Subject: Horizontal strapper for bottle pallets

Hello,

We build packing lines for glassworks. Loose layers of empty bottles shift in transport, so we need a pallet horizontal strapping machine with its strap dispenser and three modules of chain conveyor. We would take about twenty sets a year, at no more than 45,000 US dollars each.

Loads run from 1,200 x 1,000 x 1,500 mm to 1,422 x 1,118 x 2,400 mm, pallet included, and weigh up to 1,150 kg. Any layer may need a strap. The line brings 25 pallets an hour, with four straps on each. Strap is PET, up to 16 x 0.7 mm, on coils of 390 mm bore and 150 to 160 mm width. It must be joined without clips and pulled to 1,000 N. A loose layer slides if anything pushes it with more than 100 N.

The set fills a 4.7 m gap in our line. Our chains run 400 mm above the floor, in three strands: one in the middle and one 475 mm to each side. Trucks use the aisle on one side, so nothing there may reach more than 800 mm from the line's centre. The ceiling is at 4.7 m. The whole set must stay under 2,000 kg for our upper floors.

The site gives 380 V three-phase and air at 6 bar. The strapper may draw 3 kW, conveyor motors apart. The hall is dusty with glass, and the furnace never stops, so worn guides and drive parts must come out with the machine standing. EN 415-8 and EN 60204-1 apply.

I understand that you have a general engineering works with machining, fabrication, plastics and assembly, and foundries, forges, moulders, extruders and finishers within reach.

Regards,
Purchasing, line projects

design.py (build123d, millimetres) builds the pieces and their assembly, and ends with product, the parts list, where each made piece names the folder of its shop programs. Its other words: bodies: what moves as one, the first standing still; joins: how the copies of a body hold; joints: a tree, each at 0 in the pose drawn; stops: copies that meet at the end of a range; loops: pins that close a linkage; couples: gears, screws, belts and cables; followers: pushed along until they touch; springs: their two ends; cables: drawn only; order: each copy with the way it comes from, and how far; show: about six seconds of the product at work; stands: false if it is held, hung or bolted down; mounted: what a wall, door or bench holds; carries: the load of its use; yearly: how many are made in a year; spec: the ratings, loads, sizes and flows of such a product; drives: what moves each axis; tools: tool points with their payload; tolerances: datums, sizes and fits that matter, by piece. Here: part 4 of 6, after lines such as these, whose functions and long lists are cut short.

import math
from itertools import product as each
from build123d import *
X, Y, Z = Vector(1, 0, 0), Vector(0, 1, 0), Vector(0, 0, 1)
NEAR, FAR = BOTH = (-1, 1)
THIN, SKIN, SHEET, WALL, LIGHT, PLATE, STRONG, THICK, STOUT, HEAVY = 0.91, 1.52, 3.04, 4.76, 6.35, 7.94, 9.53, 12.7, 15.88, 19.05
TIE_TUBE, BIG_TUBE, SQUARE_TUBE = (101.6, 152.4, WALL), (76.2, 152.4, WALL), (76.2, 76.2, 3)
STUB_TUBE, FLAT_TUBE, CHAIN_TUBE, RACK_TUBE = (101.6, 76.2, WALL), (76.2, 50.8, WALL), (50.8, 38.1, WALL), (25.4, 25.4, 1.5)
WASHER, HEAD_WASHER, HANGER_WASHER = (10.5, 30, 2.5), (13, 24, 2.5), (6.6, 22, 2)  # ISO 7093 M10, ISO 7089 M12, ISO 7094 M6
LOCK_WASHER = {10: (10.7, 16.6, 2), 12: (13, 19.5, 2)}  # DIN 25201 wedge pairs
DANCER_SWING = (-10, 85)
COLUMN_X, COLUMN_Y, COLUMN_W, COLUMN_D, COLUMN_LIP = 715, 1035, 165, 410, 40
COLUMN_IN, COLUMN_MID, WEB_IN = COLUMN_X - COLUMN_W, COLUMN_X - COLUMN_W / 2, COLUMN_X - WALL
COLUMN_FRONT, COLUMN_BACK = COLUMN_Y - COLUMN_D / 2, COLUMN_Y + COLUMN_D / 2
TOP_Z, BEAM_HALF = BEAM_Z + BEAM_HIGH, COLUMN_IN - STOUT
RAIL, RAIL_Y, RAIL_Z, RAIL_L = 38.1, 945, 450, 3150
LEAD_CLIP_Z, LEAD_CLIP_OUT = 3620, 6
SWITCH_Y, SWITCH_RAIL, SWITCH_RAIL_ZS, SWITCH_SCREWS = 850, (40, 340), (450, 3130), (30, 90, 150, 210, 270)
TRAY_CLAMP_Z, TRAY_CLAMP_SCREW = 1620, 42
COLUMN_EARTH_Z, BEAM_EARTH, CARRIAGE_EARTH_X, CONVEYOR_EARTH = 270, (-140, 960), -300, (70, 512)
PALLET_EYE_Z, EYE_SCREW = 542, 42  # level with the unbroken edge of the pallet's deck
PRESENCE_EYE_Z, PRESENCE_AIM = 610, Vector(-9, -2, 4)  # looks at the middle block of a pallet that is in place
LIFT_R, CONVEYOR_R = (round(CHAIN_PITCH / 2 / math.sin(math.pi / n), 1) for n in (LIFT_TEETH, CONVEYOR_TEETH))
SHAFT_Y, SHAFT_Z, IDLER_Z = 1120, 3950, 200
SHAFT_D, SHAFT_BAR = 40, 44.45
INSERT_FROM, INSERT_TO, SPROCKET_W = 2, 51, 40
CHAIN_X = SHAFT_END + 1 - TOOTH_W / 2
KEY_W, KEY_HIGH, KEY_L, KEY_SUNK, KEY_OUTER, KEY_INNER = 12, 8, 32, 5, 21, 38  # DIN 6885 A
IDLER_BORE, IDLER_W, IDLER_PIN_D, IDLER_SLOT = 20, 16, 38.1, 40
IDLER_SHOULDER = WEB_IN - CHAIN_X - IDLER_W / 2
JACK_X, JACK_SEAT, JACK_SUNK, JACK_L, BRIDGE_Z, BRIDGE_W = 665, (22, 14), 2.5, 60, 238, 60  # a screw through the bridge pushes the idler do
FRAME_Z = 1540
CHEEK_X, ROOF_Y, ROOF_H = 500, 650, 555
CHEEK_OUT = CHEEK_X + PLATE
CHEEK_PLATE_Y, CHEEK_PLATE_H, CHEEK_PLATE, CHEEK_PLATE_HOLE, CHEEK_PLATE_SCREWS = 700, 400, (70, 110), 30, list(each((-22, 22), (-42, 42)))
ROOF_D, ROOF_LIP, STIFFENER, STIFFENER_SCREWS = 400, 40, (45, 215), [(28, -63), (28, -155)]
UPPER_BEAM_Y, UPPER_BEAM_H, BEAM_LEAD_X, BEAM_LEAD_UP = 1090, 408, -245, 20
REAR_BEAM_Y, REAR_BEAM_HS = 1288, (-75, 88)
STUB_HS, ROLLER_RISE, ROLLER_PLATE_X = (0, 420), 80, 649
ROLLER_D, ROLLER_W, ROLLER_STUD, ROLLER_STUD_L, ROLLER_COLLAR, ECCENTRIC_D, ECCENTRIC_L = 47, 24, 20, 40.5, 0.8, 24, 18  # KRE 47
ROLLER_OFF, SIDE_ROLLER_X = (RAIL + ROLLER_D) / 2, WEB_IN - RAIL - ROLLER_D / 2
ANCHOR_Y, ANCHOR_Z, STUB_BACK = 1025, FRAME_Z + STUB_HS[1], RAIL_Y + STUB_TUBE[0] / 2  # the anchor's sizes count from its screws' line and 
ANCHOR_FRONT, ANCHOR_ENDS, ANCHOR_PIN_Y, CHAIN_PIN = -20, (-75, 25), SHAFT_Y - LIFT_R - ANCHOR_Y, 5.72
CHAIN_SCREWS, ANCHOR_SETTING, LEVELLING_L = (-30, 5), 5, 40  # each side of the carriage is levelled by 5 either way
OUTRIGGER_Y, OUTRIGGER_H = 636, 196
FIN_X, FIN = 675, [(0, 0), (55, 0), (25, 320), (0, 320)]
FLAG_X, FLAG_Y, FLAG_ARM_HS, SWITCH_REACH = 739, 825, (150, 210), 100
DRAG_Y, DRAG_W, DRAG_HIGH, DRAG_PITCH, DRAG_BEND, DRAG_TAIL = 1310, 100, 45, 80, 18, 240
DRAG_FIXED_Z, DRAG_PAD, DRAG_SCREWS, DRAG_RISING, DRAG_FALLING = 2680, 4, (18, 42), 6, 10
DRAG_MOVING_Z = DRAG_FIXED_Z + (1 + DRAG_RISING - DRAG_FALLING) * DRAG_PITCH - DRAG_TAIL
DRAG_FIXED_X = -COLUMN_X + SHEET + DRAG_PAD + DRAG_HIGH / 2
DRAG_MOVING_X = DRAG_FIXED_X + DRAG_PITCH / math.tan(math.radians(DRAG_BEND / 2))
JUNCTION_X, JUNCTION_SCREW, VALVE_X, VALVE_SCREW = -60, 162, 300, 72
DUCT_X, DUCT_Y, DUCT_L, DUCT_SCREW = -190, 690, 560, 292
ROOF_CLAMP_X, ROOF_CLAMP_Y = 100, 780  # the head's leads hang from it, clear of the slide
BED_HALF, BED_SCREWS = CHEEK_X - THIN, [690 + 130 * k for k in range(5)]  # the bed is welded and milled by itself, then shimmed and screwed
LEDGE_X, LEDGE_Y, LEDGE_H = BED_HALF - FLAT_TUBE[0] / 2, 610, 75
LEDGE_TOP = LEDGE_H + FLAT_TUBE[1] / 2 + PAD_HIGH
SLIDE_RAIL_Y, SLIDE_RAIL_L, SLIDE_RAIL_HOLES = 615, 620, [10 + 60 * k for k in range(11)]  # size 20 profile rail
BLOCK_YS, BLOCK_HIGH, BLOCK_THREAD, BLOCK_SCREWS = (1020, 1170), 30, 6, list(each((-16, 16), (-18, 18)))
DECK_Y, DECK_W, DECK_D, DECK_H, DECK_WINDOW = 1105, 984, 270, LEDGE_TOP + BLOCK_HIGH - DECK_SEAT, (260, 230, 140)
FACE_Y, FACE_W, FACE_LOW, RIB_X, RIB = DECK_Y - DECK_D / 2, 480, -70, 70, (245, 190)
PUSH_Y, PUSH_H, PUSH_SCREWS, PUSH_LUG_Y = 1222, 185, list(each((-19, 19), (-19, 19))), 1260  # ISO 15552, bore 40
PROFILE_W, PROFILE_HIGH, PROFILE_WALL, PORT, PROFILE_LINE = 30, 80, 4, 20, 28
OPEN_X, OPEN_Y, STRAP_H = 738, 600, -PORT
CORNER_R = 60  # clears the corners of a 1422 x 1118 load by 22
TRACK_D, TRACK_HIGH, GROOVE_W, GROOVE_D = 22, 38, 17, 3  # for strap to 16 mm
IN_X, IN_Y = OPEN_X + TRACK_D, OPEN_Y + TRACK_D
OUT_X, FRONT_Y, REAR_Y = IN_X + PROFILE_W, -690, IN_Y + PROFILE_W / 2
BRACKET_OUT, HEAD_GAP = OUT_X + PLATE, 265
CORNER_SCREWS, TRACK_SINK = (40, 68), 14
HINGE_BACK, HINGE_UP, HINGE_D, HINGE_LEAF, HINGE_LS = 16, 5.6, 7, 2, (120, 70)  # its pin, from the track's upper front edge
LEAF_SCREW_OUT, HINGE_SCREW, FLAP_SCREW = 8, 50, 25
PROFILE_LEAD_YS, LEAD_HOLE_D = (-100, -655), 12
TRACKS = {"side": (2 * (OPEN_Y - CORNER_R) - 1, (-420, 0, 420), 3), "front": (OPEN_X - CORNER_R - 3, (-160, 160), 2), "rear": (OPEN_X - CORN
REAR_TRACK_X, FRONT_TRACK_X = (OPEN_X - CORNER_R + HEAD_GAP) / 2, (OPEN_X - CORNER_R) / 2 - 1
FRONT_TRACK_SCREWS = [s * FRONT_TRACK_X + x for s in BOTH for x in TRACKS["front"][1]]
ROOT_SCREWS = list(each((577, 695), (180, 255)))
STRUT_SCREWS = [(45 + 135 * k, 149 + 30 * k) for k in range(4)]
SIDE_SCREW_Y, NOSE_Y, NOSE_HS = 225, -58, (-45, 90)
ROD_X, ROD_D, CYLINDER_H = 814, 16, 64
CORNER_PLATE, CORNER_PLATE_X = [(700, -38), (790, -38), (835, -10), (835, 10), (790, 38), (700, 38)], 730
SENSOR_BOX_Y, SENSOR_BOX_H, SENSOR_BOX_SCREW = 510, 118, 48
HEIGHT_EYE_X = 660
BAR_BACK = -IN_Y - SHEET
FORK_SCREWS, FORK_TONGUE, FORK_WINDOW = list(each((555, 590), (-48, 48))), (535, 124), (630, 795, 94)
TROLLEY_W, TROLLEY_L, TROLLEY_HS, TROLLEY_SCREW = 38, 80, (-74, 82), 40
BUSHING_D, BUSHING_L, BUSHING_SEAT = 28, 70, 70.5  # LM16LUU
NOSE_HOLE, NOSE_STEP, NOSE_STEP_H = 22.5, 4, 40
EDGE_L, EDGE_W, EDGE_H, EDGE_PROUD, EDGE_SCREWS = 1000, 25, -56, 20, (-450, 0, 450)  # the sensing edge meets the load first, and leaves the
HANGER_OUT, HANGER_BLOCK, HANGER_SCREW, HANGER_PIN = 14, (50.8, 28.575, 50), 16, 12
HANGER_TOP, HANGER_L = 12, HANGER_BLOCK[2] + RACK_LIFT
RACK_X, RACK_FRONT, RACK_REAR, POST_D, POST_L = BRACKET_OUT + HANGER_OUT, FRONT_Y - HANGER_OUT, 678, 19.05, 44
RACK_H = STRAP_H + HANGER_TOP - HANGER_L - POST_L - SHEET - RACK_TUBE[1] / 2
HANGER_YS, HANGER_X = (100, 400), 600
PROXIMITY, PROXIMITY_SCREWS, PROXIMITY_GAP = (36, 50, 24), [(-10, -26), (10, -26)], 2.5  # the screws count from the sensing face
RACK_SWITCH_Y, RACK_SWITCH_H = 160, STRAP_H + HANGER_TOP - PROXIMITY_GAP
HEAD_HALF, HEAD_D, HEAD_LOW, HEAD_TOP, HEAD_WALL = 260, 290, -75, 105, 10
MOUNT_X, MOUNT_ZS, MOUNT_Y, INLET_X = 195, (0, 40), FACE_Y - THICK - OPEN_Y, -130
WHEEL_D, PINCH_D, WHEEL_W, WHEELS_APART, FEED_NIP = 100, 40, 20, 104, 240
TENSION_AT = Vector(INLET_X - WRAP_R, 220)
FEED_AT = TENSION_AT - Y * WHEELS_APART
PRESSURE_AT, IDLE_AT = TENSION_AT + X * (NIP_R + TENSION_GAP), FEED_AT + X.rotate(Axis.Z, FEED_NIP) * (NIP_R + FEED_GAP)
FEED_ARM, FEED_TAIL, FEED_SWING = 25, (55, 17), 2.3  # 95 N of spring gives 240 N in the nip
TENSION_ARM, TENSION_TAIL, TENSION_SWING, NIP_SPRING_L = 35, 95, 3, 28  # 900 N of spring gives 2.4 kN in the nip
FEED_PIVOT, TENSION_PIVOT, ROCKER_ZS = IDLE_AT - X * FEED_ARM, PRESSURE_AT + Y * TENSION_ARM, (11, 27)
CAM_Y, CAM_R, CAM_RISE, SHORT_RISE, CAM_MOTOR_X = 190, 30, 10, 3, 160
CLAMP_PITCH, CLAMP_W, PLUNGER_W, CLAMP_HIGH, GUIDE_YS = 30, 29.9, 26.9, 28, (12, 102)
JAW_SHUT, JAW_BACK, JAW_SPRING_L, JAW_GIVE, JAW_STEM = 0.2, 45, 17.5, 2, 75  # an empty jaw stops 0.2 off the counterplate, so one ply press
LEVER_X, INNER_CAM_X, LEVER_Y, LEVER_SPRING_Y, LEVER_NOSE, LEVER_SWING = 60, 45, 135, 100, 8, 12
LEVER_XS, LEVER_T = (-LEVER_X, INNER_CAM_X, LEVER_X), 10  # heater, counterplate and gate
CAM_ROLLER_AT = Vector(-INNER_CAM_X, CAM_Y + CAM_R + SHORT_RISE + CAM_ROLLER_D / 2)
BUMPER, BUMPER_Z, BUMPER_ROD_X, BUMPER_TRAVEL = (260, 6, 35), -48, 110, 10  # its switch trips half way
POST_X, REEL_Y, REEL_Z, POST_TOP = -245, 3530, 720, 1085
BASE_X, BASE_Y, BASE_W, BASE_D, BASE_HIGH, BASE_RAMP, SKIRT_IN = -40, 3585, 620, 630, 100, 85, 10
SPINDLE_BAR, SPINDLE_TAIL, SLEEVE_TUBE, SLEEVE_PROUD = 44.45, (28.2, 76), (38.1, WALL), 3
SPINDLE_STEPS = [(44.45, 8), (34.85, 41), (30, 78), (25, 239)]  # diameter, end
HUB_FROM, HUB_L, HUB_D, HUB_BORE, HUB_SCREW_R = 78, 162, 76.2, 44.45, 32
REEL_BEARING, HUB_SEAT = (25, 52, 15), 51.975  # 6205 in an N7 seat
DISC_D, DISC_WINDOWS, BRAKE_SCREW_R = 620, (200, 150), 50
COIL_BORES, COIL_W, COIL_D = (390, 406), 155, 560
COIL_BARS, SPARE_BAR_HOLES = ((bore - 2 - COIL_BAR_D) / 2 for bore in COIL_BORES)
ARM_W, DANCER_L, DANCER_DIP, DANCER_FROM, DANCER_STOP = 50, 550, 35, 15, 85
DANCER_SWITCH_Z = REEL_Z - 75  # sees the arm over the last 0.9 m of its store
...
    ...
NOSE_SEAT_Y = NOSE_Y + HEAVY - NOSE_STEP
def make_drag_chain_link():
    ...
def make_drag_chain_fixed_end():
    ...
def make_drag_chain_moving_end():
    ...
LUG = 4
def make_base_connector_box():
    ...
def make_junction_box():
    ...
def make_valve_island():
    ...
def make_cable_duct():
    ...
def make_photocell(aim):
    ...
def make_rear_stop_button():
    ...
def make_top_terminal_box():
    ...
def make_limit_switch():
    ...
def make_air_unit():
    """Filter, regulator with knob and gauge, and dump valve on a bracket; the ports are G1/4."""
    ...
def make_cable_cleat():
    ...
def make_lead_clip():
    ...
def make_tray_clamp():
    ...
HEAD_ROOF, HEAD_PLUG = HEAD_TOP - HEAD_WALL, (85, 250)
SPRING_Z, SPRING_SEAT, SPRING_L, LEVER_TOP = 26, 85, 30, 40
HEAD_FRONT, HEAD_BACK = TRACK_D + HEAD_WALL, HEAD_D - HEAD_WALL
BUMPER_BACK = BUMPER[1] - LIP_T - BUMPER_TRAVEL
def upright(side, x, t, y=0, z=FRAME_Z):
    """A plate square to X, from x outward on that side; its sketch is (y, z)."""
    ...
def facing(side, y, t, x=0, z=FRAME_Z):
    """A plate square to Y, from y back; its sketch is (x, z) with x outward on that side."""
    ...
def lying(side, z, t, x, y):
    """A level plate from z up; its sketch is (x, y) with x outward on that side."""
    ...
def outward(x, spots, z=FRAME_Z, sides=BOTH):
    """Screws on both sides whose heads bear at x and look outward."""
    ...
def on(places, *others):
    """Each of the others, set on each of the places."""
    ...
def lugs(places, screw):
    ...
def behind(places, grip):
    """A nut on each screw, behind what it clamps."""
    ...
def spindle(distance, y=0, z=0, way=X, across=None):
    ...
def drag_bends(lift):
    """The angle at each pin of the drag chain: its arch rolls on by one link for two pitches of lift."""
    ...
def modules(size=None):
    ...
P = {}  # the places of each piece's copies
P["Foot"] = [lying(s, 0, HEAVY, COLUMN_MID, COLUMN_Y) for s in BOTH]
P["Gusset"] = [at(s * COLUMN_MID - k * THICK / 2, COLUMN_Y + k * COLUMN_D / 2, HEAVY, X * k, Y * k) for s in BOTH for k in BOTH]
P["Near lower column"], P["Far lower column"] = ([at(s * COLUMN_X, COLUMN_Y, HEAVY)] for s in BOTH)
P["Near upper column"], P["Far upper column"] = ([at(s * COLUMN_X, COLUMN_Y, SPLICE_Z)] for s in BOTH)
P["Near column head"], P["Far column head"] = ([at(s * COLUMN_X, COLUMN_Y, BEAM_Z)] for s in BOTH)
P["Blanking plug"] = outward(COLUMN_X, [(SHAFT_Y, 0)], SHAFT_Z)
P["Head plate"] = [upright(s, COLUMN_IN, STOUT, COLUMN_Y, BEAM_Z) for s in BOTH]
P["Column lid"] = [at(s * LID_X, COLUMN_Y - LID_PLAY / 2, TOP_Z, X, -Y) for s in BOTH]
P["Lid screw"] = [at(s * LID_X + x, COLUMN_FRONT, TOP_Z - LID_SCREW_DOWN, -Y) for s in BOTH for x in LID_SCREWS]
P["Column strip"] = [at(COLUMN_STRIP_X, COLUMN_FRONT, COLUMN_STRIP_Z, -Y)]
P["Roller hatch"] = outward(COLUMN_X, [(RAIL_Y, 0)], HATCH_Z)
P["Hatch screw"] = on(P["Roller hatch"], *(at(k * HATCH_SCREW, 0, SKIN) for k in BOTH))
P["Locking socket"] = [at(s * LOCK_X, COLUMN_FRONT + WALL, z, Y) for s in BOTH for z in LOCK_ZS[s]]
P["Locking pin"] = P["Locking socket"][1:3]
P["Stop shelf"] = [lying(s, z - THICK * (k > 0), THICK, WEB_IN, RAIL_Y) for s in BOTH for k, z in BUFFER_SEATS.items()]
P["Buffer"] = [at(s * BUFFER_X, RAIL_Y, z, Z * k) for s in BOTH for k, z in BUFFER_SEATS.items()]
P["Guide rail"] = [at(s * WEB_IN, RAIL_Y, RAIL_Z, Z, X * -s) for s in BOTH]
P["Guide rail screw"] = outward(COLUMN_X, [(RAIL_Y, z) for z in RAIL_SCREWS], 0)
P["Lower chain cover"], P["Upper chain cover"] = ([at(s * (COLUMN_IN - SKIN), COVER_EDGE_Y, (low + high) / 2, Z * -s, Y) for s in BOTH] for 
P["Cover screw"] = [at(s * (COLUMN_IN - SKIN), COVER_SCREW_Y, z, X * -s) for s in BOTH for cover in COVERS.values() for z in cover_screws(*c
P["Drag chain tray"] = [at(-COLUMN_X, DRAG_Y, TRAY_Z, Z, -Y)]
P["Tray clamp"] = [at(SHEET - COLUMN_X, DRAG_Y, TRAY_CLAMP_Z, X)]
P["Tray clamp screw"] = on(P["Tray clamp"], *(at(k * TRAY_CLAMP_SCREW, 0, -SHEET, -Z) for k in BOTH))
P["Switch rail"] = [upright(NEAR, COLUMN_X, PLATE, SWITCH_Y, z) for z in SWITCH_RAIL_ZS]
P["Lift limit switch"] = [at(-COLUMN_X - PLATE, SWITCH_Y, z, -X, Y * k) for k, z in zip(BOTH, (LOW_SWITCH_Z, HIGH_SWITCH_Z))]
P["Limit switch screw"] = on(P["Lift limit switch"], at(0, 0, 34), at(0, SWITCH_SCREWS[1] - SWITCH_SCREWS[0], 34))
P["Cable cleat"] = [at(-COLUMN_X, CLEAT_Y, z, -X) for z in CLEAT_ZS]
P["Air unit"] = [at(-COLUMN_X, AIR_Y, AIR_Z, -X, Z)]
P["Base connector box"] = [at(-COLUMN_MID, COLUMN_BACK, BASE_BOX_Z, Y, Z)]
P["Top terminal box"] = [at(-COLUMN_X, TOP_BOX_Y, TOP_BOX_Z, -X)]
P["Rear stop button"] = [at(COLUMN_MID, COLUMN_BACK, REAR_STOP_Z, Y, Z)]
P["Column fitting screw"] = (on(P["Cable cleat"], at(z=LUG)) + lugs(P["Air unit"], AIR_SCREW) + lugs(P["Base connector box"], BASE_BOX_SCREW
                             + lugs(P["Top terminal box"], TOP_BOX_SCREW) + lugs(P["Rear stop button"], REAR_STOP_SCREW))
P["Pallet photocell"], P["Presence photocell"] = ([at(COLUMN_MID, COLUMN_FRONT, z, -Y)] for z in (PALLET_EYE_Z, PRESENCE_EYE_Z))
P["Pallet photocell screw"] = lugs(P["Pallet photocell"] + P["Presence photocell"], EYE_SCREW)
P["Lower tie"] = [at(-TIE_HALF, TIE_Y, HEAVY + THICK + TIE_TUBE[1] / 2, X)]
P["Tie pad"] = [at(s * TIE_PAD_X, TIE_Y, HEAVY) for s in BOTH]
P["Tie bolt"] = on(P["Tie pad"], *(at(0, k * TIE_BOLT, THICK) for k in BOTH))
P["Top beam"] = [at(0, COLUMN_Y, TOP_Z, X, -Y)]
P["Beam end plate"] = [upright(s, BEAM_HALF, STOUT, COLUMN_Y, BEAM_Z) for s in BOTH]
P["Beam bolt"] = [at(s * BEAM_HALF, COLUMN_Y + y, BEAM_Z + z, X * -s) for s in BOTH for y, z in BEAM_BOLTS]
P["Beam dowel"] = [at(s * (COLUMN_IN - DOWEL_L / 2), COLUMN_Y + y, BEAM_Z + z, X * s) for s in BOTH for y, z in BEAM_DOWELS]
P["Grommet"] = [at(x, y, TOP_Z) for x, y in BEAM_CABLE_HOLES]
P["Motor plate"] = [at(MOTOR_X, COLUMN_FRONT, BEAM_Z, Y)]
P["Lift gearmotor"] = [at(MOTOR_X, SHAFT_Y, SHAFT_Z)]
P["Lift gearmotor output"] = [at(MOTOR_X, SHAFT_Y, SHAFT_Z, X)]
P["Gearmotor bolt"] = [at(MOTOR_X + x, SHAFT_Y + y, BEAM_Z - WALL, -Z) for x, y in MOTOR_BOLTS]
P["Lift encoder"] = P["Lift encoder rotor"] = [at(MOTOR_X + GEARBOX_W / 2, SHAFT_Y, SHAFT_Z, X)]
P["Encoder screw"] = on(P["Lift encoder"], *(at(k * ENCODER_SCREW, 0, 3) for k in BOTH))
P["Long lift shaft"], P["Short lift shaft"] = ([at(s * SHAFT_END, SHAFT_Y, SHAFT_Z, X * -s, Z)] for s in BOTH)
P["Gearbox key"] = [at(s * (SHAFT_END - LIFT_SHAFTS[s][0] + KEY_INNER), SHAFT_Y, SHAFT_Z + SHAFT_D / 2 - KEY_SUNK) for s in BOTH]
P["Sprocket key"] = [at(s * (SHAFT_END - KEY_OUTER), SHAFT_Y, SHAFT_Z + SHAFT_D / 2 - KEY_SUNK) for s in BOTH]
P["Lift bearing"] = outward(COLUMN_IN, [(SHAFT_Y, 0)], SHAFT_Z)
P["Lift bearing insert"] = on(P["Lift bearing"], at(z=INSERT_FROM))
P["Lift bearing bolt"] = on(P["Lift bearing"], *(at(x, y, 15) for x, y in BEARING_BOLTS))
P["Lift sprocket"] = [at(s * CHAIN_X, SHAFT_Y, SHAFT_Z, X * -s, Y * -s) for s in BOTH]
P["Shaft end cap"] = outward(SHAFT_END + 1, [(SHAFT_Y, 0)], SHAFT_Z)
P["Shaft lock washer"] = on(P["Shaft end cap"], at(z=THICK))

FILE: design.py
P["Shaft end bolt"] = on(P["Shaft lock washer"], at(z=LOCK_WASHER[12][2]))
P["Idler pin"] = [at(s * WEB_IN, SHAFT_Y, IDLER_Z, X * -s, Z) for s in BOTH]
P["Idler bridge"] = [lying(s, BRIDGE_Z, HEAVY, WEB_IN, COLUMN_Y) for s in BOTH]
P["Idler jack screw"], P["Idler jack nut"] = ([at(s * JACK_X, SHAFT_Y, z) for s in BOTH] for z in (IDLER_Z + IDLER_PIN_D / 2 - JACK_SUNK + JACK_L, BRIDGE_Z + HEAVY))
P["Idler clamp disc"] = outward(COLUMN_X, [(SHAFT_Y, 0)], IDLER_Z)
P["Idler clamp bolt"] = on(P["Idler clamp disc"], at(z=WALL))
P["Idler inner ring"] = on(P["Idler pin"], at(z=IDLER_SHOULDER))
P["Idler sprocket"] = on(P["Idler inner ring"], at(z=IDLER_W / 2))
P["Idler washer"] = on(P["Idler inner ring"], at(z=IDLER_W))
P["Idler end bolt"] = on(P["Idler washer"], at(z=WASHER[2]))
P["Lift chain"] = [at(s * CHAIN_X, SHAFT_Y, (SHAFT_Z + IDLER_Z) / 2, X, Z) for s in BOTH]
P["Chain anchor"] = [upright(s, CHAIN_X - STRONG / 2, STRONG, ANCHOR_Y, ANCHOR_Z) for s in BOTH]
P["Chain connecting link"] = on(P["Chain anchor"], *(at(*pin, STRONG / 2, Z, Y * k) for k, pin in zip(BOTH, ANCHOR_PINS)))
P["Anchor lug"] = [upright(s, CHAIN_X - STRONG / 2 - THICK, THICK, ANCHOR_Y, ANCHOR_Z) for s in BOTH]
P["Anchor cap"] = [lying(s, ANCHOR_Z + STUB_TUBE[1] / 2, THICK, CHAIN_X, ANCHOR_Y) for s in BOTH]
P["Levelling screw"], P["Levelling nut"] = ([at(s * CHAIN_X, ANCHOR_Y, ANCHOR_Z + h) for s in BOTH] for h in (ANCHOR_ENDS[1] + LEVELLING_L, STUB_TUBE[1] / 2 + THICK))
P["Chain screw"] = [at(s * (CHAIN_X - STRONG / 2 - THICK), ANCHOR_Y, ANCHOR_Z + h, X * -s) for s in BOTH for h in CHAIN_SCREWS]

STUBS = [(s, k, FRAME_Z + h) for s in BOTH for k, h in zip(BOTH, STUB_HS)]  # side, the way to its main rollers, height
P["Carriage cheek"] = [upright(s, CHEEK_X, PLATE) for s in BOTH]
STIFFENER_Y, STIFFENER_Z = ROOF_Y + 8, FRAME_Z + ROOF_H - ROOF_LIP - 5
P["Cheek stiffener"] = [facing(s, STIFFENER_Y, PLATE, CHEEK_OUT, STIFFENER_Z) for s in BOTH]
P["Stiffener screw"] = [at(s * (CHEEK_OUT + x), STIFFENER_Y, STIFFENER_Z + h, -Y) for s in BOTH for x, h in STIFFENER_SCREWS]
P["Cheek plate"] = [at(s * CHEEK_X, CHEEK_PLATE_Y, FRAME_Z + CHEEK_PLATE_H, X * -s) for s in BOTH]
P["Cheek plate screw"] = on(P["Cheek plate"], *(at(*p, SHEET) for p in CHEEK_PLATE_SCREWS))
P["Carriage roof"] = [at(0, ROOF_Y + ROOF_D / 2, FRAME_Z + ROOF_H, X, -Y)]
P["Upper beam"] = [at(-CHEEK_X, UPPER_BEAM_Y, FRAME_Z + UPPER_BEAM_H, X)]
P["Lead grommet"] = [at(BEAM_LEAD_X, UPPER_BEAM_Y + k * BIG_TUBE[0] / 2, FRAME_Z + UPPER_BEAM_H + BEAM_LEAD_UP, Y * k) for k in BOTH]
P["Rear beam"], P["Bed beam"] = ([at(-half, REAR_BEAM_Y, FRAME_Z + h, X)] for half, h in zip((CHEEK_X, BED_HALF), REAR_BEAM_HS))
P["Rail ledge"] = [at(s * LEDGE_X, LEDGE_Y, FRAME_Z + LEDGE_H, Y, -X) for s in BOTH]
P["Rail pad"] = on(P["Rail ledge"], at(0, FLAT_TUBE[1] / 2, SLIDE_RAIL_Y - LEDGE_Y))
P["Bed shim"] = [upright(s, BED_HALF, THIN, 0, FRAME_Z + LEDGE_H) for s in BOTH]
P["Bed screw"] = outward(CHEEK_OUT, [(y, LEDGE_H) for y in BED_SCREWS])
P["Roller stub"] = [at(s * CHEEK_OUT, RAIL_Y, z, X * s) for s, _, z in STUBS]
P["Roller plate"] = [at(s * ROLLER_PLATE_X, RAIL_Y, z, X * s, Y * s * k) for s, k, z in STUBS]
LUG_Y = RAIL_Y + ROLLER_W / 2 + ROLLER_COLLAR
P["Side roller lug"] = [at(s * SIDE_ROLLER_X, LUG_Y + HEAVY * (s * k > 0), z - k * ROLLER_RISE, Y * -s * k, X * s) for s, k, z in STUBS]
P["Guide roller stud"] = on(P["Roller plate"], *(at(k * ROLLER_OFF, ROLLER_RISE, HEAVY) for k in BOTH)) + [at(s * SIDE_ROLLER_X, LUG_Y, z - k * ROLLER_RISE, -Y) for s, k, z in STUBS]
P["Guide roller"] = on(P["Guide roller stud"], at(z=ROLLER_COLLAR))
P["Roller nut"] = on(P["Guide roller stud"], at(0, 0, -HEAVY, -Z))
P["Outrigger"] = outward(CHEEK_OUT, [(OUTRIGGER_Y, OUTRIGGER_H)])

P["Arm plate"] = [upright(s, OUT_X - THICK, THICK) for s in BOTH]
P["Warning fin"] = [facing(NEAR, OUTRIGGER_Y + 10, THICK, FIN_X, FRAME_Z + OUTRIGGER_H + BIG_TUBE[1] / 2)]
P["Switch flag"] = [upright(NEAR, FLAG_X, PLATE)]
P["Drag chain arm"] = [facing(FAR, DRAG_Y - DRAG_W / 2 - THICK, THICK)]
DRAG_CHAIN = [at(DRAG_FIXED_X, DRAG_Y, DRAG_FIXED_Z, -Y, Z)]
for bend in drag_bends(0):
    DRAG_CHAIN.append(DRAG_CHAIN[-1] * Pos(DRAG_PITCH, 0) * Rot(0, 0, -bend))
P["Drag chain fixed end"], P["Drag chain link"], P["Drag chain moving end"] = DRAG_CHAIN[:1], DRAG_CHAIN[1:-1], DRAG_CHAIN[-1:]
P["Fixed end screw"] = outward(COLUMN_X, [(DRAG_Y, z) for z in DRAG_SCREWS], DRAG_FIXED_Z, [NEAR])
P["Moving end screw"] = [at(DRAG_MOVING_X, DRAG_Y - DRAG_W / 2 - THICK, DRAG_MOVING_Z + z, -Y) for z in DRAG_SCREWS]
P["Junction box"], P["Valve island"] = ([at(x, UPPER_BEAM_Y + BIG_TUBE[0] / 2, FRAME_Z + UPPER_BEAM_H, Y)] for x in (JUNCTION_X, VALVE_X))
P["Carriage box screw"] = lugs(P["Junction box"], JUNCTION_SCREW) + lugs(P["Valve island"], VALVE_SCREW)
P["Cable duct"] = [at(DUCT_X, DUCT_Y, FRAME_Z + ROOF_H)]
P["Duct screw"] = lugs(P["Cable duct"], DUCT_SCREW)
P["Duct nut"] = behind(P["Duct screw"], LUG + SHEET)
P["Roof clamp"] = [at(ROOF_CLAMP_X, ROOF_CLAMP_Y, FRAME_Z + ROOF_H - SHEET, -Z)]
P["Roof clamp screw"] = on(P["Roof clamp"], *(at(k * TRAY_CLAMP_SCREW, 0, -SHEET, -Z) for k in BOTH))
P["Push lug"] = [facing(FAR, PUSH_LUG_Y, PLATE, 0, FRAME_Z + PUSH_H)]
P["Inlet bracket"] = [at(INLET_X - PULLEY_W / 2 - PULLEY_PLAY - PIN_SPACER - THICK, 0, FRAME_Z, X)]
P["Inlet pin"] = on(P["Inlet bracket"], *(at(*p, THICK) for p in INLET_PULLEYS))
P["Inlet pin bolt"] = on(P["Inlet pin"], at(0, 0, -THICK, -Z))
P["Inlet pulley"] = on(P["Inlet pin"], at(z=PIN_SPACER + PULLEY_PLAY))
P["Inlet washer"] = on(P["Inlet pin"], at(z=INLET_PIN_L))
P["Inlet lock washer"] = on(P["Inlet washer"], at(z=WASHER[2]))
P["Inlet end bolt"] = on(P["Inlet lock washer"], at(z=LOCK_WASHER[10][2]))
P["Push rod nut"] = [at(0, PUSH_LUG_Y + PLATE * (k > 0), FRAME_Z + PUSH_H, Y * k) for k in BOTH]

P["Profile rail"] = [at(s * LEDGE_X, SLIDE_RAIL_Y, FRAME_Z + LEDGE_TOP) for s in BOTH]
P["Profile rail screw"] = on(P["Profile rail"], *(at(0, y, 9) for y in SLIDE_RAIL_HOLES))
P["Rail block"] = [at(s * LEDGE_X, y, FRAME_Z + LEDGE_TOP) for s in BOTH for y in BLOCK_YS]
P["Rail block screw"] = on(P["Rail block"], *(at(x, y, BLOCK_HIGH + LIGHT) for x, y in BLOCK_SCREWS))
P["Slide deck"] = [at(0, DECK_Y, FRAME_Z + DECK_H)]
P["Slide face"] = [facing(FAR, FACE_Y - THICK, THICK)]
P["Slide rib"] = [upright(s, RIB_X, PLATE, FACE_Y, FRAME_Z + DECK_H) for s in BOTH]
P["Slide stringer"] = [facing(FAR, FACE_Y + RIB[0], PLATE, 0, FRAME_Z + DECK_H)]
P["Cylinder bracket"] = [facing(FAR, PUSH_Y, PLATE, 0, FRAME_Z + PUSH_H)]
P["Head cylinder"] = P["Head piston"] = [at(0, PUSH_Y, FRAME_Z + PUSH_H, Y, -X)]
P["Head cylinder screw"] = on(P["Head cylinder"], *(at(x, y, PLATE) for x, y in PUSH_SCREWS))

HEAD = at(0, OPEN_Y, FRAME_Z + STRAP_H)
P["Head case"] = P["Head cover"] = P["Press and cutter"] = [HEAD]
P["Head washer"] = [HEAD * at(s * MOUNT_X, MOUNT_Y + THICK, z, Y) for s in BOTH for z in MOUNT_ZS]
P["Head bolt"] = on(P["Head washer"], at(z=HEAD_WASHER[2]))
P["Feed wheel"], P["Tension wheel"] = ([HEAD * at(*p)] for p in (FEED_AT, TENSION_AT))
P["Feed servo"], P["Tension servo"] = ([HEAD * at(p.X, p.Y, HEAD_TOP)] for p in (FEED_AT, TENSION_AT))
P["Feed pinch wheel"], P["Tension pinch wheel"] = ([HEAD * at(p.X, p.Y, -WHEEL_W / 2)] for p in (IDLE_AT, PRESSURE_AT))
P["Feed rocker"], P["Tension rocker"] = ([HEAD * at(*p)] for p in (FEED_PIVOT, TENSION_PIVOT))
P["Feed nip spring"] = [HEAD * at(FEED_PIVOT.X + FEED_TAIL[0], HEAD_FRONT, sum(ROCKER_ZS) / 2, Y)]
P["Pull nip spring"] = [HEAD * at(TENSION_PIVOT.X + TENSION_TAIL, HEAD_BACK, 0, -Y)]
P["Cam roller"] = [HEAD * at(*CAM_ROLLER_AT, X)]
P["Camshaft"] = [HEAD * at(0, CAM_Y)]
P["Cam servo"] = [HEAD * at(CAM_MOTOR_X, CAM_Y, HEAD_TOP, Z, -X)]
P["Slotted strap clamp"], P["Strap clamp"] = ([HEAD * at(s * CLAMP_PITCH)] for s in BOTH)
P["Clamp plunger"] = P["Slotted strap clamp"] + P["Strap clamp"] + P["Press and cutter"]
P["Jaw spring"], P["Press spring"] = (on(plungers, at(0, JAW_BACK + JAW_SPRING_L, 0, -Y)) for plungers in (P["Clamp plunger"][:2], P["Clamp plunger"][2:]))
P["Heater"], P["Counterplate"], P["Head gate"] = ([HEAD * at(x, LEVER_Y)] for x in LEVER_XS)
P["Clamp spring"] = on(P["Clamp plunger"], at(0, SPRING_SEAT, SPRING_Z, Y))
P["Lever spring"] = on(P["Heater"] + P["Counterplate"] + P["Head gate"], at(0, LEVER_SPRING_Y - LEVER_Y, HEAD_ROOF, -Z))
P["Head bumper"] = [HEAD * at(0, BUMPER_BACK, BUMPER_Z)]
P["Bumper spring"] = [HEAD * at(k * BUMPER_ROD_X, TRACK_D, BUMPER_Z, -Y) for k in BOTH]

P["Root bracket"] = [upright(s, OUT_X, PLATE) for s in BOTH]
P["Root end plate"] = [upright(s, BRACKET_OUT, PLATE) for s in BOTH]
P["Root screw"] = outward(BRACKET_OUT + PLATE, ROOT_SCREWS)
P["Strut screw"] = outward(BRACKET_OUT, STRUT_SCREWS)
P["Side profile"] = [at(s * (IN_X + PROFILE_W / 2), FRONT_Y, FRAME_Z, Y, -X) for s in BOTH]
P["Profile grommet"] = [at(s * (IN_X + PROFILE_W / 2), y, FRAME_Z + PROFILE_HIGH / 2) for s in BOTH for y in PROFILE_LEAD_YS]
P["Rear profile"] = [at(s * OUT_X, REAR_Y, FRAME_Z, X * -s, Y * -s) for s in BOTH]
P["Front profile"] = [at(0, FRONT_Y + PROFILE_W / 2, FRAME_Z, X)]
P["Profile screw"] = outward(BRACKET_OUT, list(each((SIDE_SCREW_Y, REAR_Y), (-PORT, PORT))))
P["Corner plate"] = [facing(s, FRONT_Y - PLATE, PLATE) for s in BOTH]
P["Corner plate screw"] = [at(s * x, FRONT_Y - PLATE, FRAME_Z + h, -Y) for s in BOTH for x, h in [*each((CORNER_PLATE_X, IN_X + PROFILE_W / 2), (-PORT, PORT)), (ROD_X, 0)]]
STRAP_Z = FRAME_Z + STRAP_H
P["Side track"] = [at(s * OPEN_X, 0, STRAP_Z, Y * -s, X * s) for s in BOTH]
P["Rear track"] = [at(s * REAR_TRACK_X, OPEN_Y, STRAP_Z, X) for s in BOTH]
P["Front track"] = [at(s * FRONT_TRACK_X, -OPEN_Y, STRAP_Z, -X, -Y) for s in BOTH]
RUNS = [(place, *TRACKS[run][1:]) for run in ("side", "rear", "front") for place in P[f"{run.title()} track"]]  # place, screws, flaps
P["Track screw"] = [place * at(GROOVE_D + 0.28, 0, z, -X) for place, screws, _ in RUNS for z in screws]
P["Track flap"] = P["Flap hinge"] = P["Flap hinge leaf"] = [place * at(HINGE_BACK, TRACK_HIGH / 2 + HINGE_UP, z) for place, _, flaps in RUNS for z in flap_spots(flaps)]
P["Hinge screw"] = on(P["Flap hinge"], *(at(-LEAF_SCREW_OUT, HINGE_LEAF - HINGE_UP, k * HINGE_SCREW, Y) for k in BOTH))
P["Flap screw"] = on(P["Track flap"], *(at(-LEAF_SCREW_OUT, FLAP_TOP, k * FLAP_SCREW, Y) for k in BOTH))
P["Track corner"] = [at(s * (OPEN_X - CORNER_R), k * (OPEN_Y - CORNER_R), STRAP_Z, Z * -s, Y if k > 0 else X * s) for s in BOTH for k in BOTH]
P["Track corner screw"] = on(P["Track corner"], *(at(CORNER_R + TRACK_D + PROFILE_W, y, 0, X) for y in CORNER_SCREWS))
P["Nose bracket"] = [facing(s, NOSE_Y, HEAVY, ROD_X) for s in BOTH]
P["Nose bracket screw"] = outward(BRACKET_OUT + NOSE_W, [(NOSE_SCREW_Y, k * PORT) for k in BOTH])
P["Guide rod"] = [at(s * ROD_X, FRONT_Y, FRAME_Z, Y) for s in BOTH]
P["Guide rod screw"] = [at(s * ROD_X, NOSE_Y + HEAVY, FRAME_Z, Y) for s in BOTH]
P["Guide cylinder"] = P["Guide piston"] = [at(s * ROD_X, NOSE_SEAT_Y, FRAME_Z + CYLINDER_H, -Y, X * s) for s in BOTH]
P["Nose nut"] = on(P["Guide cylinder"], at(0, 0, HEAVY - 2 * NOSE_STEP, Z, Y))
P["Sensor box"] = outward(BRACKET_OUT, [(SENSOR_BOX_Y, SENSOR_BOX_H)])
P["Sensor box screw"] = lugs(P["Sensor box"], SENSOR_BOX_SCREW)
P["Height photocell"] = [at(HEIGHT_EYE_X, FRONT_Y + PROFILE_W / 2, FRAME_Z + PROFILE_HIGH / 2)]
P["Height photocell screw"] = lugs(P["Height photocell"], EYE_SCREW)

P["Guide bar"] = [at(0, -IN_Y, FRAME_Z, X, Z)]
P["Sensing edge"] = [at(0, -IN_Y, FRAME_Z + EDGE_H, Y)]
P["Edge screw"] = on(P["Sensing edge"], *(at(x, 0, -SHEET, -Z) for x in EDGE_SCREWS))
P["Guide fork"] = [facing(s, BAR_BACK - PLATE, PLATE) for s in BOTH]
P["Fork screw"] = [at(s * x, BAR_BACK - PLATE, FRAME_Z + h, -Y) for s in BOTH for x, h in FORK_SCREWS]
P["Fork nut"] = behind(P["Fork screw"], PLATE + SHEET)
P["Track nut"] = [at(x, BAR_BACK, STRAP_Z, -Y) for x in FRONT_TRACK_SCREWS]
P["Trolley"] = [at(s * ROD_X, BAR_BACK, FRAME_Z, -Y) for s in BOTH]
P["Trolley screw"] = on(P["Trolley"], *(at(0, k * TROLLEY_SCREW, PLATE) for k in BOTH))
P["Lead clip"] = [at(-COLUMN_X, SWITCH_Y, LEAD_CLIP_Z, -X), at(ROD_X + TROLLEY_W / 2, LEAD_CLIP_OUT - IN_Y, FRAME_Z + CYLINDER_H, X), at(EDGE_L / 2 + 15, -IN_Y, FRAME_Z + EDGE_H, Y, Z)]
P["Ball bushing"] = on(P["Trolley"], at(z=-BUSHING_SEAT))
P["Piston rod nut"] = on(P["Trolley"], at(0, CYLINDER_H, -TROLLEY_L, -Z))

P["Rack side"] = [at(s * RACK_X, (RACK_FRONT + RACK_REAR) / 2, FRAME_Z + RACK_H, Y, X * s) for s in BOTH]
P["Rack end"] = [at(0, y, FRAME_Z + RACK_H, X, Y * k) for k, y in zip(BOTH, (RACK_FRONT, RACK_REAR))]
P["Rack side strip"], P["Rack front strip"], P["Rack rear strip"] = ([at(0, 0, FRAME_Z + RACK_H, Z, way) for way in ways] for ways in ((-X, X), [-Y], [Y]))
P["Hanger guide"] = [at(s * BRACKET_OUT, y, STRAP_Z, X * s, Y * s) for s in BOTH for y in HANGER_YS] + [at(s * HANGER_X, FRONT_Y, STRAP_Z, -Y) for s in BOTH]
GUIDE_SCREWS = on(P["Hanger guide"], *(at(k * HANGER_SCREW, 0, HANGER_BLOCK[1]) for k in BOTH))
P["Side hanger screw"], P["Front hanger screw"] = GUIDE_SCREWS[:8], GUIDE_SCREWS[8:]
P["Rack post"] = [at(*top.position, Z, Y) for top in on(P["Hanger guide"], at(0, HANGER_TOP, HANGER_OUT))]
P["Rack clip"] = on(P["Hanger guide"], at(0, RACK_H + RACK_TUBE[1] / 2 - STRAP_H, HANGER_OUT, -X, Z))
P["Rack flag"], P["Hanger washer"] = ([P["Rack post"][k] for k in posts] for posts in ((0, 2), (1, 3, 4, 5)))
P["Rack post screw"] = on(P["Rack flag"], at(z=WALL)) + on(P["Hanger washer"], at(z=HANGER_WASHER[2]))
P["Rack switch"] = [at(s * BRACKET_OUT, RACK_SWITCH_Y, FRAME_Z + RACK_SWITCH_H, X * s, Y * s) for s in BOTH]
P["Rack switch screw"] = on(P["Rack switch"], *(at(*p, PROXIMITY[2]) for p in PROXIMITY_SCREWS))

P["Dispenser base"] = [at(BASE_X, BASE_Y, BASE_HIGH, Y)]
P["Dispenser skirt"] = [at(BASE_X, BASE_Y + k * (BASE_D / 2 - SKIRT_IN - WALL), 0, X * k, Y * k) for k in BOTH]
P["Dispenser post"], P["Post cap"] = ([at(POST_X - BIG_TUBE[0] / 2, REEL_Y, z)] for z in (BASE_HIGH, POST_TOP))
P["Dancer stop"] = [spindle(0, *along(angle - DANCER_DIP, DANCER_STOP, k * (ARM_W + STOP_PIN[0]) / 2)) for k, angle in zip(BOTH, DANCER_SWING)]
P["Dancer switch"] = [spindle(DANCER_FROM - PROXIMITY_GAP, -BIG_TUBE[1] / 2, DANCER_SWITCH_Z - REEL_Z, -Y, -Z)]
P["Dancer switch screw"] = on(P["Dancer switch"], *(at(*p, PROXIMITY[2]) for p in PROXIMITY_SCREWS))
P["Spindle sleeve"] = [spindle(SLEEVE_PROUD, way=-X)]
P["Reel spindle"] = [spindle(0)]
P["Spindle cap"] = [spindle(-BIG_TUBE[0] - SLEEVE_PROUD, way=-X)]
P["Spindle bolt"] = on(P["Spindle cap"], at(z=THICK))
P["Dancer bush"] = [spindle(SPINDLE_STEPS[0][1])]
P["Dancer arm"] = [spindle(DANCER_FROM, across=Vector(0, *along(-DANCER_DIP, 1)))]
P["Pulley mast"] = [spindle(0, 0, MAST_Z - REEL_Z, across=Vector(0, *along(MAST_RISE, 1)))]
P["Pulley pin"] = on(P["Pulley mast"], at(MAST_L, 0, THICK)) + on(P["Dancer arm"], at(DANCER_L, 0, THICK))
P["Pulley pin bolt"] = on(P["Pulley pin"], at(0, 0, -THICK, -Z))
P["Strap pulley"] = on(P["Pulley pin"], *(at(z=PULLEY_SPACER + PULLEY_PLAY + k * (PULLEY_W + PULLEY_PLAY)) for k in range(PULLEYS)))
P["Pulley washer"] = on(P["Pulley pin"], at(z=PIN_L))
P["Pulley lock washer"] = on(P["Pulley washer"], at(z=WASHER[2]))
P["Pulley end bolt"] = on(P["Pulley lock washer"], at(z=LOCK_WASHER[10][2]))
P["Reel brake"] = P["Reel brake rotor"] = [spindle(SPINDLE_STEPS[1][1])]
P["Reel hub"] = P["Strap coil"] = [spindle(HUB_FROM)]
P["Reel bearing inner ring"] = P["Reel bearing outer ring"] = [spindle(HUB_FROM + v) for v in (0, HUB_L - REEL_BEARING[2])]
P["Bearing spacer"] = [spindle(HUB_FROM + REEL_BEARING[2])]
P["Reel end cap"] = [spindle(HUB_FROM + HUB_L)]
P["Reel end bolt"] = on(P["Reel end cap"], at(z=PLATE))
P["Inner reel disc"], P["Outer reel disc"] = [spindle(HUB_FROM - WALL)], [spindle(HUB_FROM + COIL_W)]
P["Hub screw"] = [spindle(HUB_FROM - WALL, y, z, -X) for y, z in ring(HUB_SCREW_R, 3)]
P["Brake screw"] = [spindle(HUB_FROM, y, z) for y, z in ring(BRAKE_SCREW_R, 2, 90)]
P["Coil bar"] = [spindle(HUB_FROM, y, z) for y, z in ring(COIL_BARS, 3, 90)]
P["Coil bar screw"] = on(P["Coil bar"], at(0, 0, -WALL, -Z))
P["Wing nut"] = on(P["Coil bar"], at(z=COIL_W + WALL))

for size, word in ((LONG, "Long"), (SHORT, "Short")):
    for side, hand, start in ((NEAR, "near", LANE_END), (FAR, "far", DRIVE_GAP)):
        P[f"{word} {hand} channel"] = [at(x, side * CONVEYOR_HALF, CHANNEL_Z, X) for x, _ in modules(size)]
        P[f"{word} {hand} cover"] = [at(x + start, side * LANE_Y, DECK_TOP, X, -Y) for x, _ in modules(size)]
    P[f"{word} chain beam"] = [at(x + CHAIN_BEAM_IN, y, CHAIN_BEAM_Z, X) for x, _ in modules(size) for y in STRANDS]
    P[f"{word} wear bar"] = on(P[f"{word} chain beam"], at(y=(CHAIN_TUBE[1] + WEAR_BAR[1]) / 2))
AXLES = [x + v for x, length in modules() for v in (AXLE_IN[length], length - AXLE_IN[length])]
P["Cross tube"] = [at(x + v, WALL - CONVEYOR_HALF, CROSS_TOP - FLAT_TUBE[1] / 2, Y) for x, length in modules() for v in (CROSS_IN, length - CROSS_IN)]
P["Cover post"] = [at(cross.position.X, s * LANE_Y, CROSS_TOP) for cross in P["Cross tube"] for s in BOTH]
P["Lane cover screw"] = on(P["Cover post"], at(z=DECK_TOP - CROSS_TOP))
P["Levelling foot"] = [at(x + v, s * LEG_Y) for x, length in modules() for s in BOTH for v in (LEG_IN, length - LEG_IN)]
P["Conveyor leg"] = on(P["Levelling foot"], at(z=CHANNEL_Z - LEG_L))
P["Leg plate"] = on(P["Conveyor leg"], at(z=-HEAVY))
P["Conveyor shaft"] = [at(x, 0, AXLE_Z, Y) for x in AXLES]
P["Conveyor sprocket key"], P["Conveyor drive key"] = ([at(x + AXLE_D / 2 - AXLE_KEY_SUNK, y, AXLE_Z, X) for x in xs for y in ys] for xs, ys in zip((AXLES, AXLES[::2]), AXLE_KEYS.values()))
P["Conveyor sprocket"] = [at(x, y, AXLE_Z, -Y) for x in AXLES for y in STRANDS]
P["Conveyor bearing"] = [at(x, s * CONVEYOR_HALF, AXLE_Z, Y * s) for x in AXLES for s in BOTH]
P["Conveyor bearing insert"] = on(P["Conveyor bearing"], at(z=INSERT_FROM))
P["Conveyor bearing bolt"] = on(P["Conveyor bearing"], *(at(k * AXLE_BOLT, 0, 13) for k in BOTH))
P["Conveyor bearing nut"] = behind(P["Conveyor bearing bolt"], 13 + WALL)
P["Long conveyor chain"], P["Short conveyor chain"] = ([at(x + size / 2, y, AXLE_Z, -Y) for x, _ in modules(size) for y in STRANDS] for size in (LONG, SHORT))
P["Conveyor gearmotor"] = [at(x, DRIVE_Y, AXLE_Z) for x in AXLES[::2]]
P["Conveyor gearmotor output"] = on(P["Conveyor gearmotor"], at(way=Y))
P["Torque arm bolt"] = [at(x + TORQUE_ARM, DRIVE_Y, CHAIN_BEAM_Z, Y) for x in AXLES[::2]]
P["Torque pad"] = behind(P["Torque arm bolt"], PLATE)
P["Take up bar"] = [at(x + TAKE_UP_IN, 0, TAKE_UP_Z, Y) for x, _ in modules()]
P["Take up shoe"] = on(P["Take up bar"], *(at(z=y) for y in STRANDS))
P["Shoe screw"] = on(P["Take up shoe"], at(-TAKE_UP_D / 2 - SHOE_SCREW[1], way=-X))
P["Take up plate"] = [at(x + TAKE_UP_IN, s * CONVEYOR_HALF, TAKE_UP_PLATE_Z, Y * s, X * -s) for x, _ in modules() for s in BOTH]
P["Take up disc"] = on(P["Take up plate"], at(0, TAKE_UP_Z - TAKE_UP_PLATE_Z, WALL))
P["Take up bolt"] = on(P["Take up disc"], at(z=WALL))
P["Take up screw"] = on(P["Take up plate"], *(at(x, y, WALL) for x, y in TAKE_UP_SCREWS))
P["Joint plate"] = [at(k * LONG / 2, s * CONVEYOR_HALF, JOINT_Z, Y * s) for k in BOTH for s in BOTH]
P["Joint screw"] = on(P["Joint plate"], *(at(k * JOINT_SCREW, 0, WALL) for k in BOTH))

P["Take up nut"], P["Joint nut"] = (behind(P[name], 2 * WALL) for name in ("Take up screw", "Joint screw"))
P["Stop button"] = [at(x + STOP_BOX_IN[length], -CONVEYOR_HALF, STOP_BOX_Z, -Y) for x, length in modules()]
P["Stop button screw"] = lugs(P["Stop button"], STOP_BOX_SCREW)

P["Earth stud"] = [*(at(s * COLUMN_MID, COLUMN_BACK, COLUMN_EARTH_Z, Y, X * -s) for s in BOTH), at(*BEAM_EARTH, TOP_Z - WALL, -Z),
                   at(CARRIAGE_EARTH_X, UPPER_BEAM_Y + BIG_TUBE[0] / 2, FRAME_Z + UPPER_BEAM_H, Y), *(at(x + CONVEYOR_EARTH[0], CONVEYOR_EARTH[1], CHANNEL_Z, -Z, -Y) for x in AXLES[::2])]

P["Pallet"] = [at(z=CONVEYOR_TOP)]
P["Bottle layer"] = [at(z=CONVEYOR_TOP + PALLET[2] + k * (BOTTLE_HIGH + TIER)) for k in range(LAYERS)]
P["Tier sheet"] = on(P["Bottle layer"], at(z=BOTTLE_HIGH))


SCREWS = {  # standard, thread and length: where each is used. Those without a lock nut or lock washer go in with medium thread lock
    ("ISO10642", 6, 30): ["Track screw"],
    ("ISO4017", 8, 20): ["Take up screw", "Joint screw"],
    ("ISO4017", 8, 16): ["Bed screw"],
    ("ISO4017", 10, 20): ["Idler end bolt", "Inlet end bolt", "Pulley end bolt", "Torque arm bolt"],
    ("ISO4017", 10, 25): ["Reel end bolt"],
    ("ISO4017", 8, LEVELLING_L): ["Levelling screw"],
    ("ISO4017", 12, 25): ["Gearmotor bolt", "Idler clamp bolt", "Take up bolt"],
    ("ISO4017", 12, 30): ["Inlet pin bolt", "Pulley pin bolt"],
    ("ISO4017", 12, 35): ["Head bolt", "Shaft end bolt", "Spindle bolt"],
    ("ISO4017", 12, JACK_L): ["Idler jack screw"],
    ("ISO4017", 14, 30): ["Lift bearing bolt"],
    ("ISO4017", 14, 40): ["Conveyor bearing bolt"],
    ("ISO4017", 16, 30): ["Tie bolt"],
    ("ISO4017", 16, 35): ["Beam bolt"],
    ("ISO4026", *SHOE_SCREW): ["Shoe screw"],
    ("ISO4762", 4, 10): ["Pallet photocell screw", "Height photocell screw"],
    ("ISO4762", 5, 10): ["Sensor box screw"],
    ("ISO4762", 5, 12): ["Encoder screw", "Rail block screw"],
    ("ISO4762", 5, 16): ["Profile rail screw", "Duct screw"],
    ("ISO4762", 5, 30): ["Rack switch screw", "Dancer switch screw"],
    ("ISO4762", 5, 40): ["Limit switch screw"],
    ("ISO4762", 6, 20): ["Moving end screw", "Head cylinder screw"],
    ("ISO4762", 6, 35): ["Side hanger screw"],
    ("ISO4762", 8, 20): ["Trolley screw"],
    ("ISO4762", 8, 25): ["Profile screw", "Corner plate screw"],
    ("ISO4762", 8, 35): ["Guide rod screw"],
    ("ISO4762", 8, 65): ["Nose bracket screw"],
    ("ISO4762", 10, 20): ["Strut screw"],
    ("ISO4762", 10, 25): ["Chain screw"],
    ("ISO4762", 12, 30): ["Root screw"],
    ("ISO7380", 4, 6): ["Flap screw"],
    ("ISO7380", 4, 8): ["Hinge screw"],
    ("ISO7380", 5, 8): ["Cover screw", "Hatch screw"],
    ("ISO7380", 5, 10): ["Lid screw", "Column fitting screw", "Tray clamp screw", "Roof clamp screw", "Carriage box screw", "Stop button screw", "Cheek plate screw", "Edge screw"],
    ("ISO7380", 6, 8): ["Stiffener screw"],
    ("ISO7380", 6, 12): ["Fixed end screw", "Rack post screw", "Brake screw"],
    ("ISO7380", 6, 16): ["Hub screw"],
    ("ISO7380", 6, 20): ["Fork screw"],
    ("ISO7380", 6, 40): ["Track corner screw", "Front hanger screw"],
    ("ISO7380", 8, 16): ["Lane cover screw"],
    ("ISO7380", 10, 20): ["Guide rail screw", "Coil bar screw"],
}
LOCK_NUTS = {"Duct nut": 5, "Fork nut": 6, "Track nut": 6, "Take up nut": 8, "Joint nut": 8, "Conveyor bearing nut": 14}


def copies(name, piece):
    return [place * piece for place in P[name]]


def screws(name):
    standard, m, length = next(size for size, uses in SCREWS.items() if name in uses)
    make = {"ISO4762": make_cap_screw, "ISO7380": make_button_screw, "ISO10642": make_countersunk_screw, "ISO4017": make_bolt, "ISO4026": make_set_screw}[standard]
    return copies(name, make(m, length))


def lock_nuts(name):
    return copies(name, make_lock_nut(LOCK_NUTS[name]))


if __name__ == "__main__":
    assembly = Compound(children=[
        *copies("Foot", make_foot()),  # Foot
        *copies("Gusset", make_gusset()),  # Gusset
        *copies("Near lower column", make_near_lower_column()),  # Near lower column
        *copies("Far lower column", make_far_lower_column()),  # Far lower column
        *copies("Near upper column", make_near_upper_column()),  # Near upper column
        *copies("Far upper column", make_far_upper_column()),  # Far upper column
        *copies("Near column head", make_near_column_head()),  # Near column head
        *copies("Far column head", make_far_column_head()),  # Far column head
        *copies("Blanking plug", make_blanking_plug()),  # Blanking plug
        *copies("Head plate", make_head_plate()),  # Head plate
        *copies("Column lid", make_column_lid()),  # Column lid
        *screws("Lid screw"),  # Lid screw
        *copies("Column strip", make_column_strip()),  # Column strip
        *copies("Roller hatch", make_roller_hatch()),  # Roller hatch
        *screws("Hatch screw"),  # Hatch screw
        *copies("Locking socket", make_locking_socket()),  # Locking socket
        *copies("Locking pin", make_locking_pin()),  # Locking pin
        *copies("Stop shelf", make_stop_shelf()),  # Stop shelf
        *copies("Buffer", make_buffer()),  # Buffer
        *copies("Guide rail", make_guide_rail()),  # Guide rail
        *screws("Guide rail screw"),  # Guide rail screw
        *copies("Lower chain cover", make_lower_chain_cover()),  # Lower chain cover
        *copies("Upper chain cover", make_upper_chain_cover()),  # Upper chain cover
        *screws("Cover screw"),  # Cover screw
        *copies("Drag chain tray", make_drag_chain_tray()),  # Drag chain tray
        *copies("Tray clamp", make_tray_clamp()),  # Tray clamp
        *screws("Tray clamp screw"),  # Tray clamp screw
        *copies("Switch rail", make_switch_rail()),  # Switch rail
        *copies("Lift limit switch", make_limit_switch()),  # Lift limit switch
        *screws("Limit switch screw"),  # Limit switch screw
        *copies("Lead clip", make_lead_clip()),  # Lead clip
        *copies("Cable cleat", make_cable_cleat()),  # Cable cleat
        *copies("Air unit", make_air_unit()),  # Air unit
        *copies("Base connector box", make_base_connector_box()),  # Base connector box
        *copies("Top terminal box", make_top_terminal_box()),  # Top terminal box
        *copies("Rear stop button", make_rear_stop_button()),  # Rear stop button
        *screws("Column fitting screw"),  # Column fitting screw
        *copies("Pallet photocell", make_photocell(Z)),  # Pallet photocell
        *copies("Presence photocell", make_photocell(PRESENCE_AIM)),  # Presence photocell
        *screws("Pallet photocell screw"),  # Pallet photocell screw
        *copies("Lower tie", make_lower_tie()),  # Lower tie
        *copies("Tie pad", make_tie_pad()),  # Tie pad
        *screws("Tie bolt"),  # Tie bolt
        *copies("Top beam", make_top_beam()),  # Top beam
        *copies("Beam end plate", make_beam_end_plate()),  # Beam end plate
        *screws("Beam bolt"),  # Beam bolt
        *copies("Beam dowel", make_dowel()),  # Beam dowel
        *copies("Grommet", make_grommet()),  # Grommet
        *copies("Motor plate", make_motor_plate()),  # Motor plate
        *copies("Lift gearmotor", make_lift_gearmotor()),  # Lift gearmotor
        *copies("Lift gearmotor output", make_lift_gearmotor_output()),  # Lift gearmotor output
        *screws("Gearmotor bolt"),  # Gearmotor bolt
        *copies("Lift encoder", make_lift_encoder()),  # Lift encoder
        *copies("Lift encoder rotor", make_lift_encoder_rotor()),  # Lift encoder rotor
        *screws("Encoder screw"),  # Encoder screw
        *copies("Long lift shaft", make_long_lift_shaft()),  # Long lift shaft
        *copies("Short lift shaft", make_short_lift_shaft()),  # Short lift shaft
        *copies("Gearbox key", make_key(KEY_W, KEY_L)),  # Gearbox key
        *copies("Sprocket key", make_key(KEY_W, KEY_L)),  # Sprocket key
        *copies("Lift bearing", make_square_flange_unit()),  # Lift bearing
        *copies("Lift bearing insert", make_ring(SHAFT_D, 53, INSERT_TO - INSERT_FROM)),  # Lift bearing insert
        *screws("Lift bearing bolt"),  # Lift bearing bolt
        *copies("Lift sprocket", make_lift_sprocket()),  # Lift sprocket
        *copies("Shaft end cap", make_shaft_end_cap()),  # Shaft end cap
        *copies("Shaft lock washer", make_ring(*LOCK_WASHER[12])),  # Shaft lock washer
        *screws("Shaft end bolt"),  # Shaft end bolt
        *copies("Idler pin", make_idler_pin()),  # Idler pin
        *copies("Idler bridge", make_idler_bridge()),  # Idler bridge
        *screws("Idler jack screw"),  # Idler jack screw
        *copies("Idler jack nut", make_thin_nut(12)),  # Idler jack nut
        *copies("Idler clamp disc", make_idler_clamp_disc()),  # Idler clamp disc
        *screws("Idler clamp bolt"),  # Idler clamp bolt
        *copies("Idler inner ring", make_ring(IDLER_BORE, 32, IDLER_W)),  # Idler inner ring
        *copies("Idler sprocket", make_idler_sprocket()),  # Idler sprocket
        *copies("Idler washer", make_ring(*WASHER)),  # Idler washer
        *screws("Idler end bolt"),  # Idler end bolt
        *copies("Lift chain", make_chain(SHAFT_Z - IDLER_Z, LIFT_R, rollers=False)),  # Lift chain
        *copies("Chain anchor", make_chain_anchor()),  # Chain anchor
        *copies("Chain connecting link", make_chain_connecting_link()),  # Chain connecting link
        *copies("Anchor lug", make_anchor_lug()),  # Anchor lug
        *copies("Anchor cap", make_anchor_cap()),  # Anchor cap
        *screws("Levelling screw"),  # Levelling screw
        *copies("Levelling nut", make_thin_nut(8)),  # Levelling nut
        *screws("Chain screw"),  # Chain screw
        *copies("Carriage cheek", make_carriage_cheek()),  # Carriage cheek
        *copies("Cheek stiffener", make_cheek_stiffener()),  # Cheek stiffener
        *screws("Stiffener screw"),  # Stiffener screw
        *copies("Cheek plate", make_cheek_plate()),  # Cheek plate
        *screws("Cheek plate screw"),  # Cheek plate screw
        *copies("Carriage roof", make_carriage_roof()),  # Carriage roof
        *copies("Upper beam", make_upper_beam()),  # Upper beam
        *copies("Lead grommet", make_grommet()),  # Lead grommet
        *copies("Rear beam", make_rear_beam()),  # Rear beam
        *copies("Bed beam", make_bed_beam()),  # Bed beam
        *copies("Rail ledge", make_rail_ledge()),  # Rail ledge
        *copies("Rail pad", make_rail_pad()),  # Rail pad
        *copies("Bed shim", make_bed_shim()),  # Bed shim
        *screws("Bed screw"),  # Bed screw
        *copies("Roller stub", make_roller_stub()),  # Roller stub
        *copies("Roller plate", make_roller_plate()),  # Roller plate
        *copies("Side roller lug", make_side_roller_lug()),  # Side roller lug
        *copies("Guide roller stud", make_roller_stud()),  # Guide roller stud

        *copies("Guide roller", make_ring(28.1, ROLLER_D, ROLLER_W)),  # Guide roller
        *copies("Roller nut", make_thin_nut(20)),  # Roller nut
        *copies("Outrigger", make_outrigger()),  # Outrigger
        *copies("Arm plate", make_arm_plate()),  # Arm plate
        *copies("Warning fin", make_warning_fin()),  # Warning fin
        *copies("Switch flag", make_switch_flag()),  # Switch flag
        *copies("Drag chain arm", make_drag_chain_arm()),  # Drag chain arm
        *copies("Drag chain fixed end", make_drag_chain_fixed_end()),  # Drag chain fixed end
        *copies("Drag chain link", make_drag_chain_link()),  # Drag chain link
        *copies("Drag chain moving end", make_drag_chain_moving_end()),  # Drag chain moving end
        *screws("Fixed end screw"),  # Fixed end screw
        *screws("Moving end screw"),  # Moving end screw
        *copies("Junction box", make_junction_box()),  # Junction box
        *copies("Valve island", make_valve_island()),  # Valve island
        *screws("Carriage box screw"),  # Carriage box screw
        *copies("Cable duct", make_cable_duct()),  # Cable duct
        *screws("Duct screw"),  # Duct screw
        *lock_nuts("Duct nut"),  # Duct nut
        *copies("Roof clamp", make_tray_clamp()),  # Roof clamp
        *screws("Roof clamp screw"),  # Roof clamp screw
        *copies("Push lug", make_push_lug()),  # Push lug
        *copies("Inlet bracket", make_inlet_bracket()),  # Inlet bracket
        *copies("Inlet pin", make_inlet_pin()),  # Inlet pin
        *screws("Inlet pin bolt"),  # Inlet pin bolt
        *copies("Inlet pulley", make_strap_pulley()),  # Inlet pulley
        *copies("Inlet washer", make_ring(*WASHER)),  # Inlet washer
        *copies("Inlet lock washer", make_ring(*LOCK_WASHER[10])),  # Inlet lock washer
        *screws("Inlet end bolt"),  # Inlet end bolt
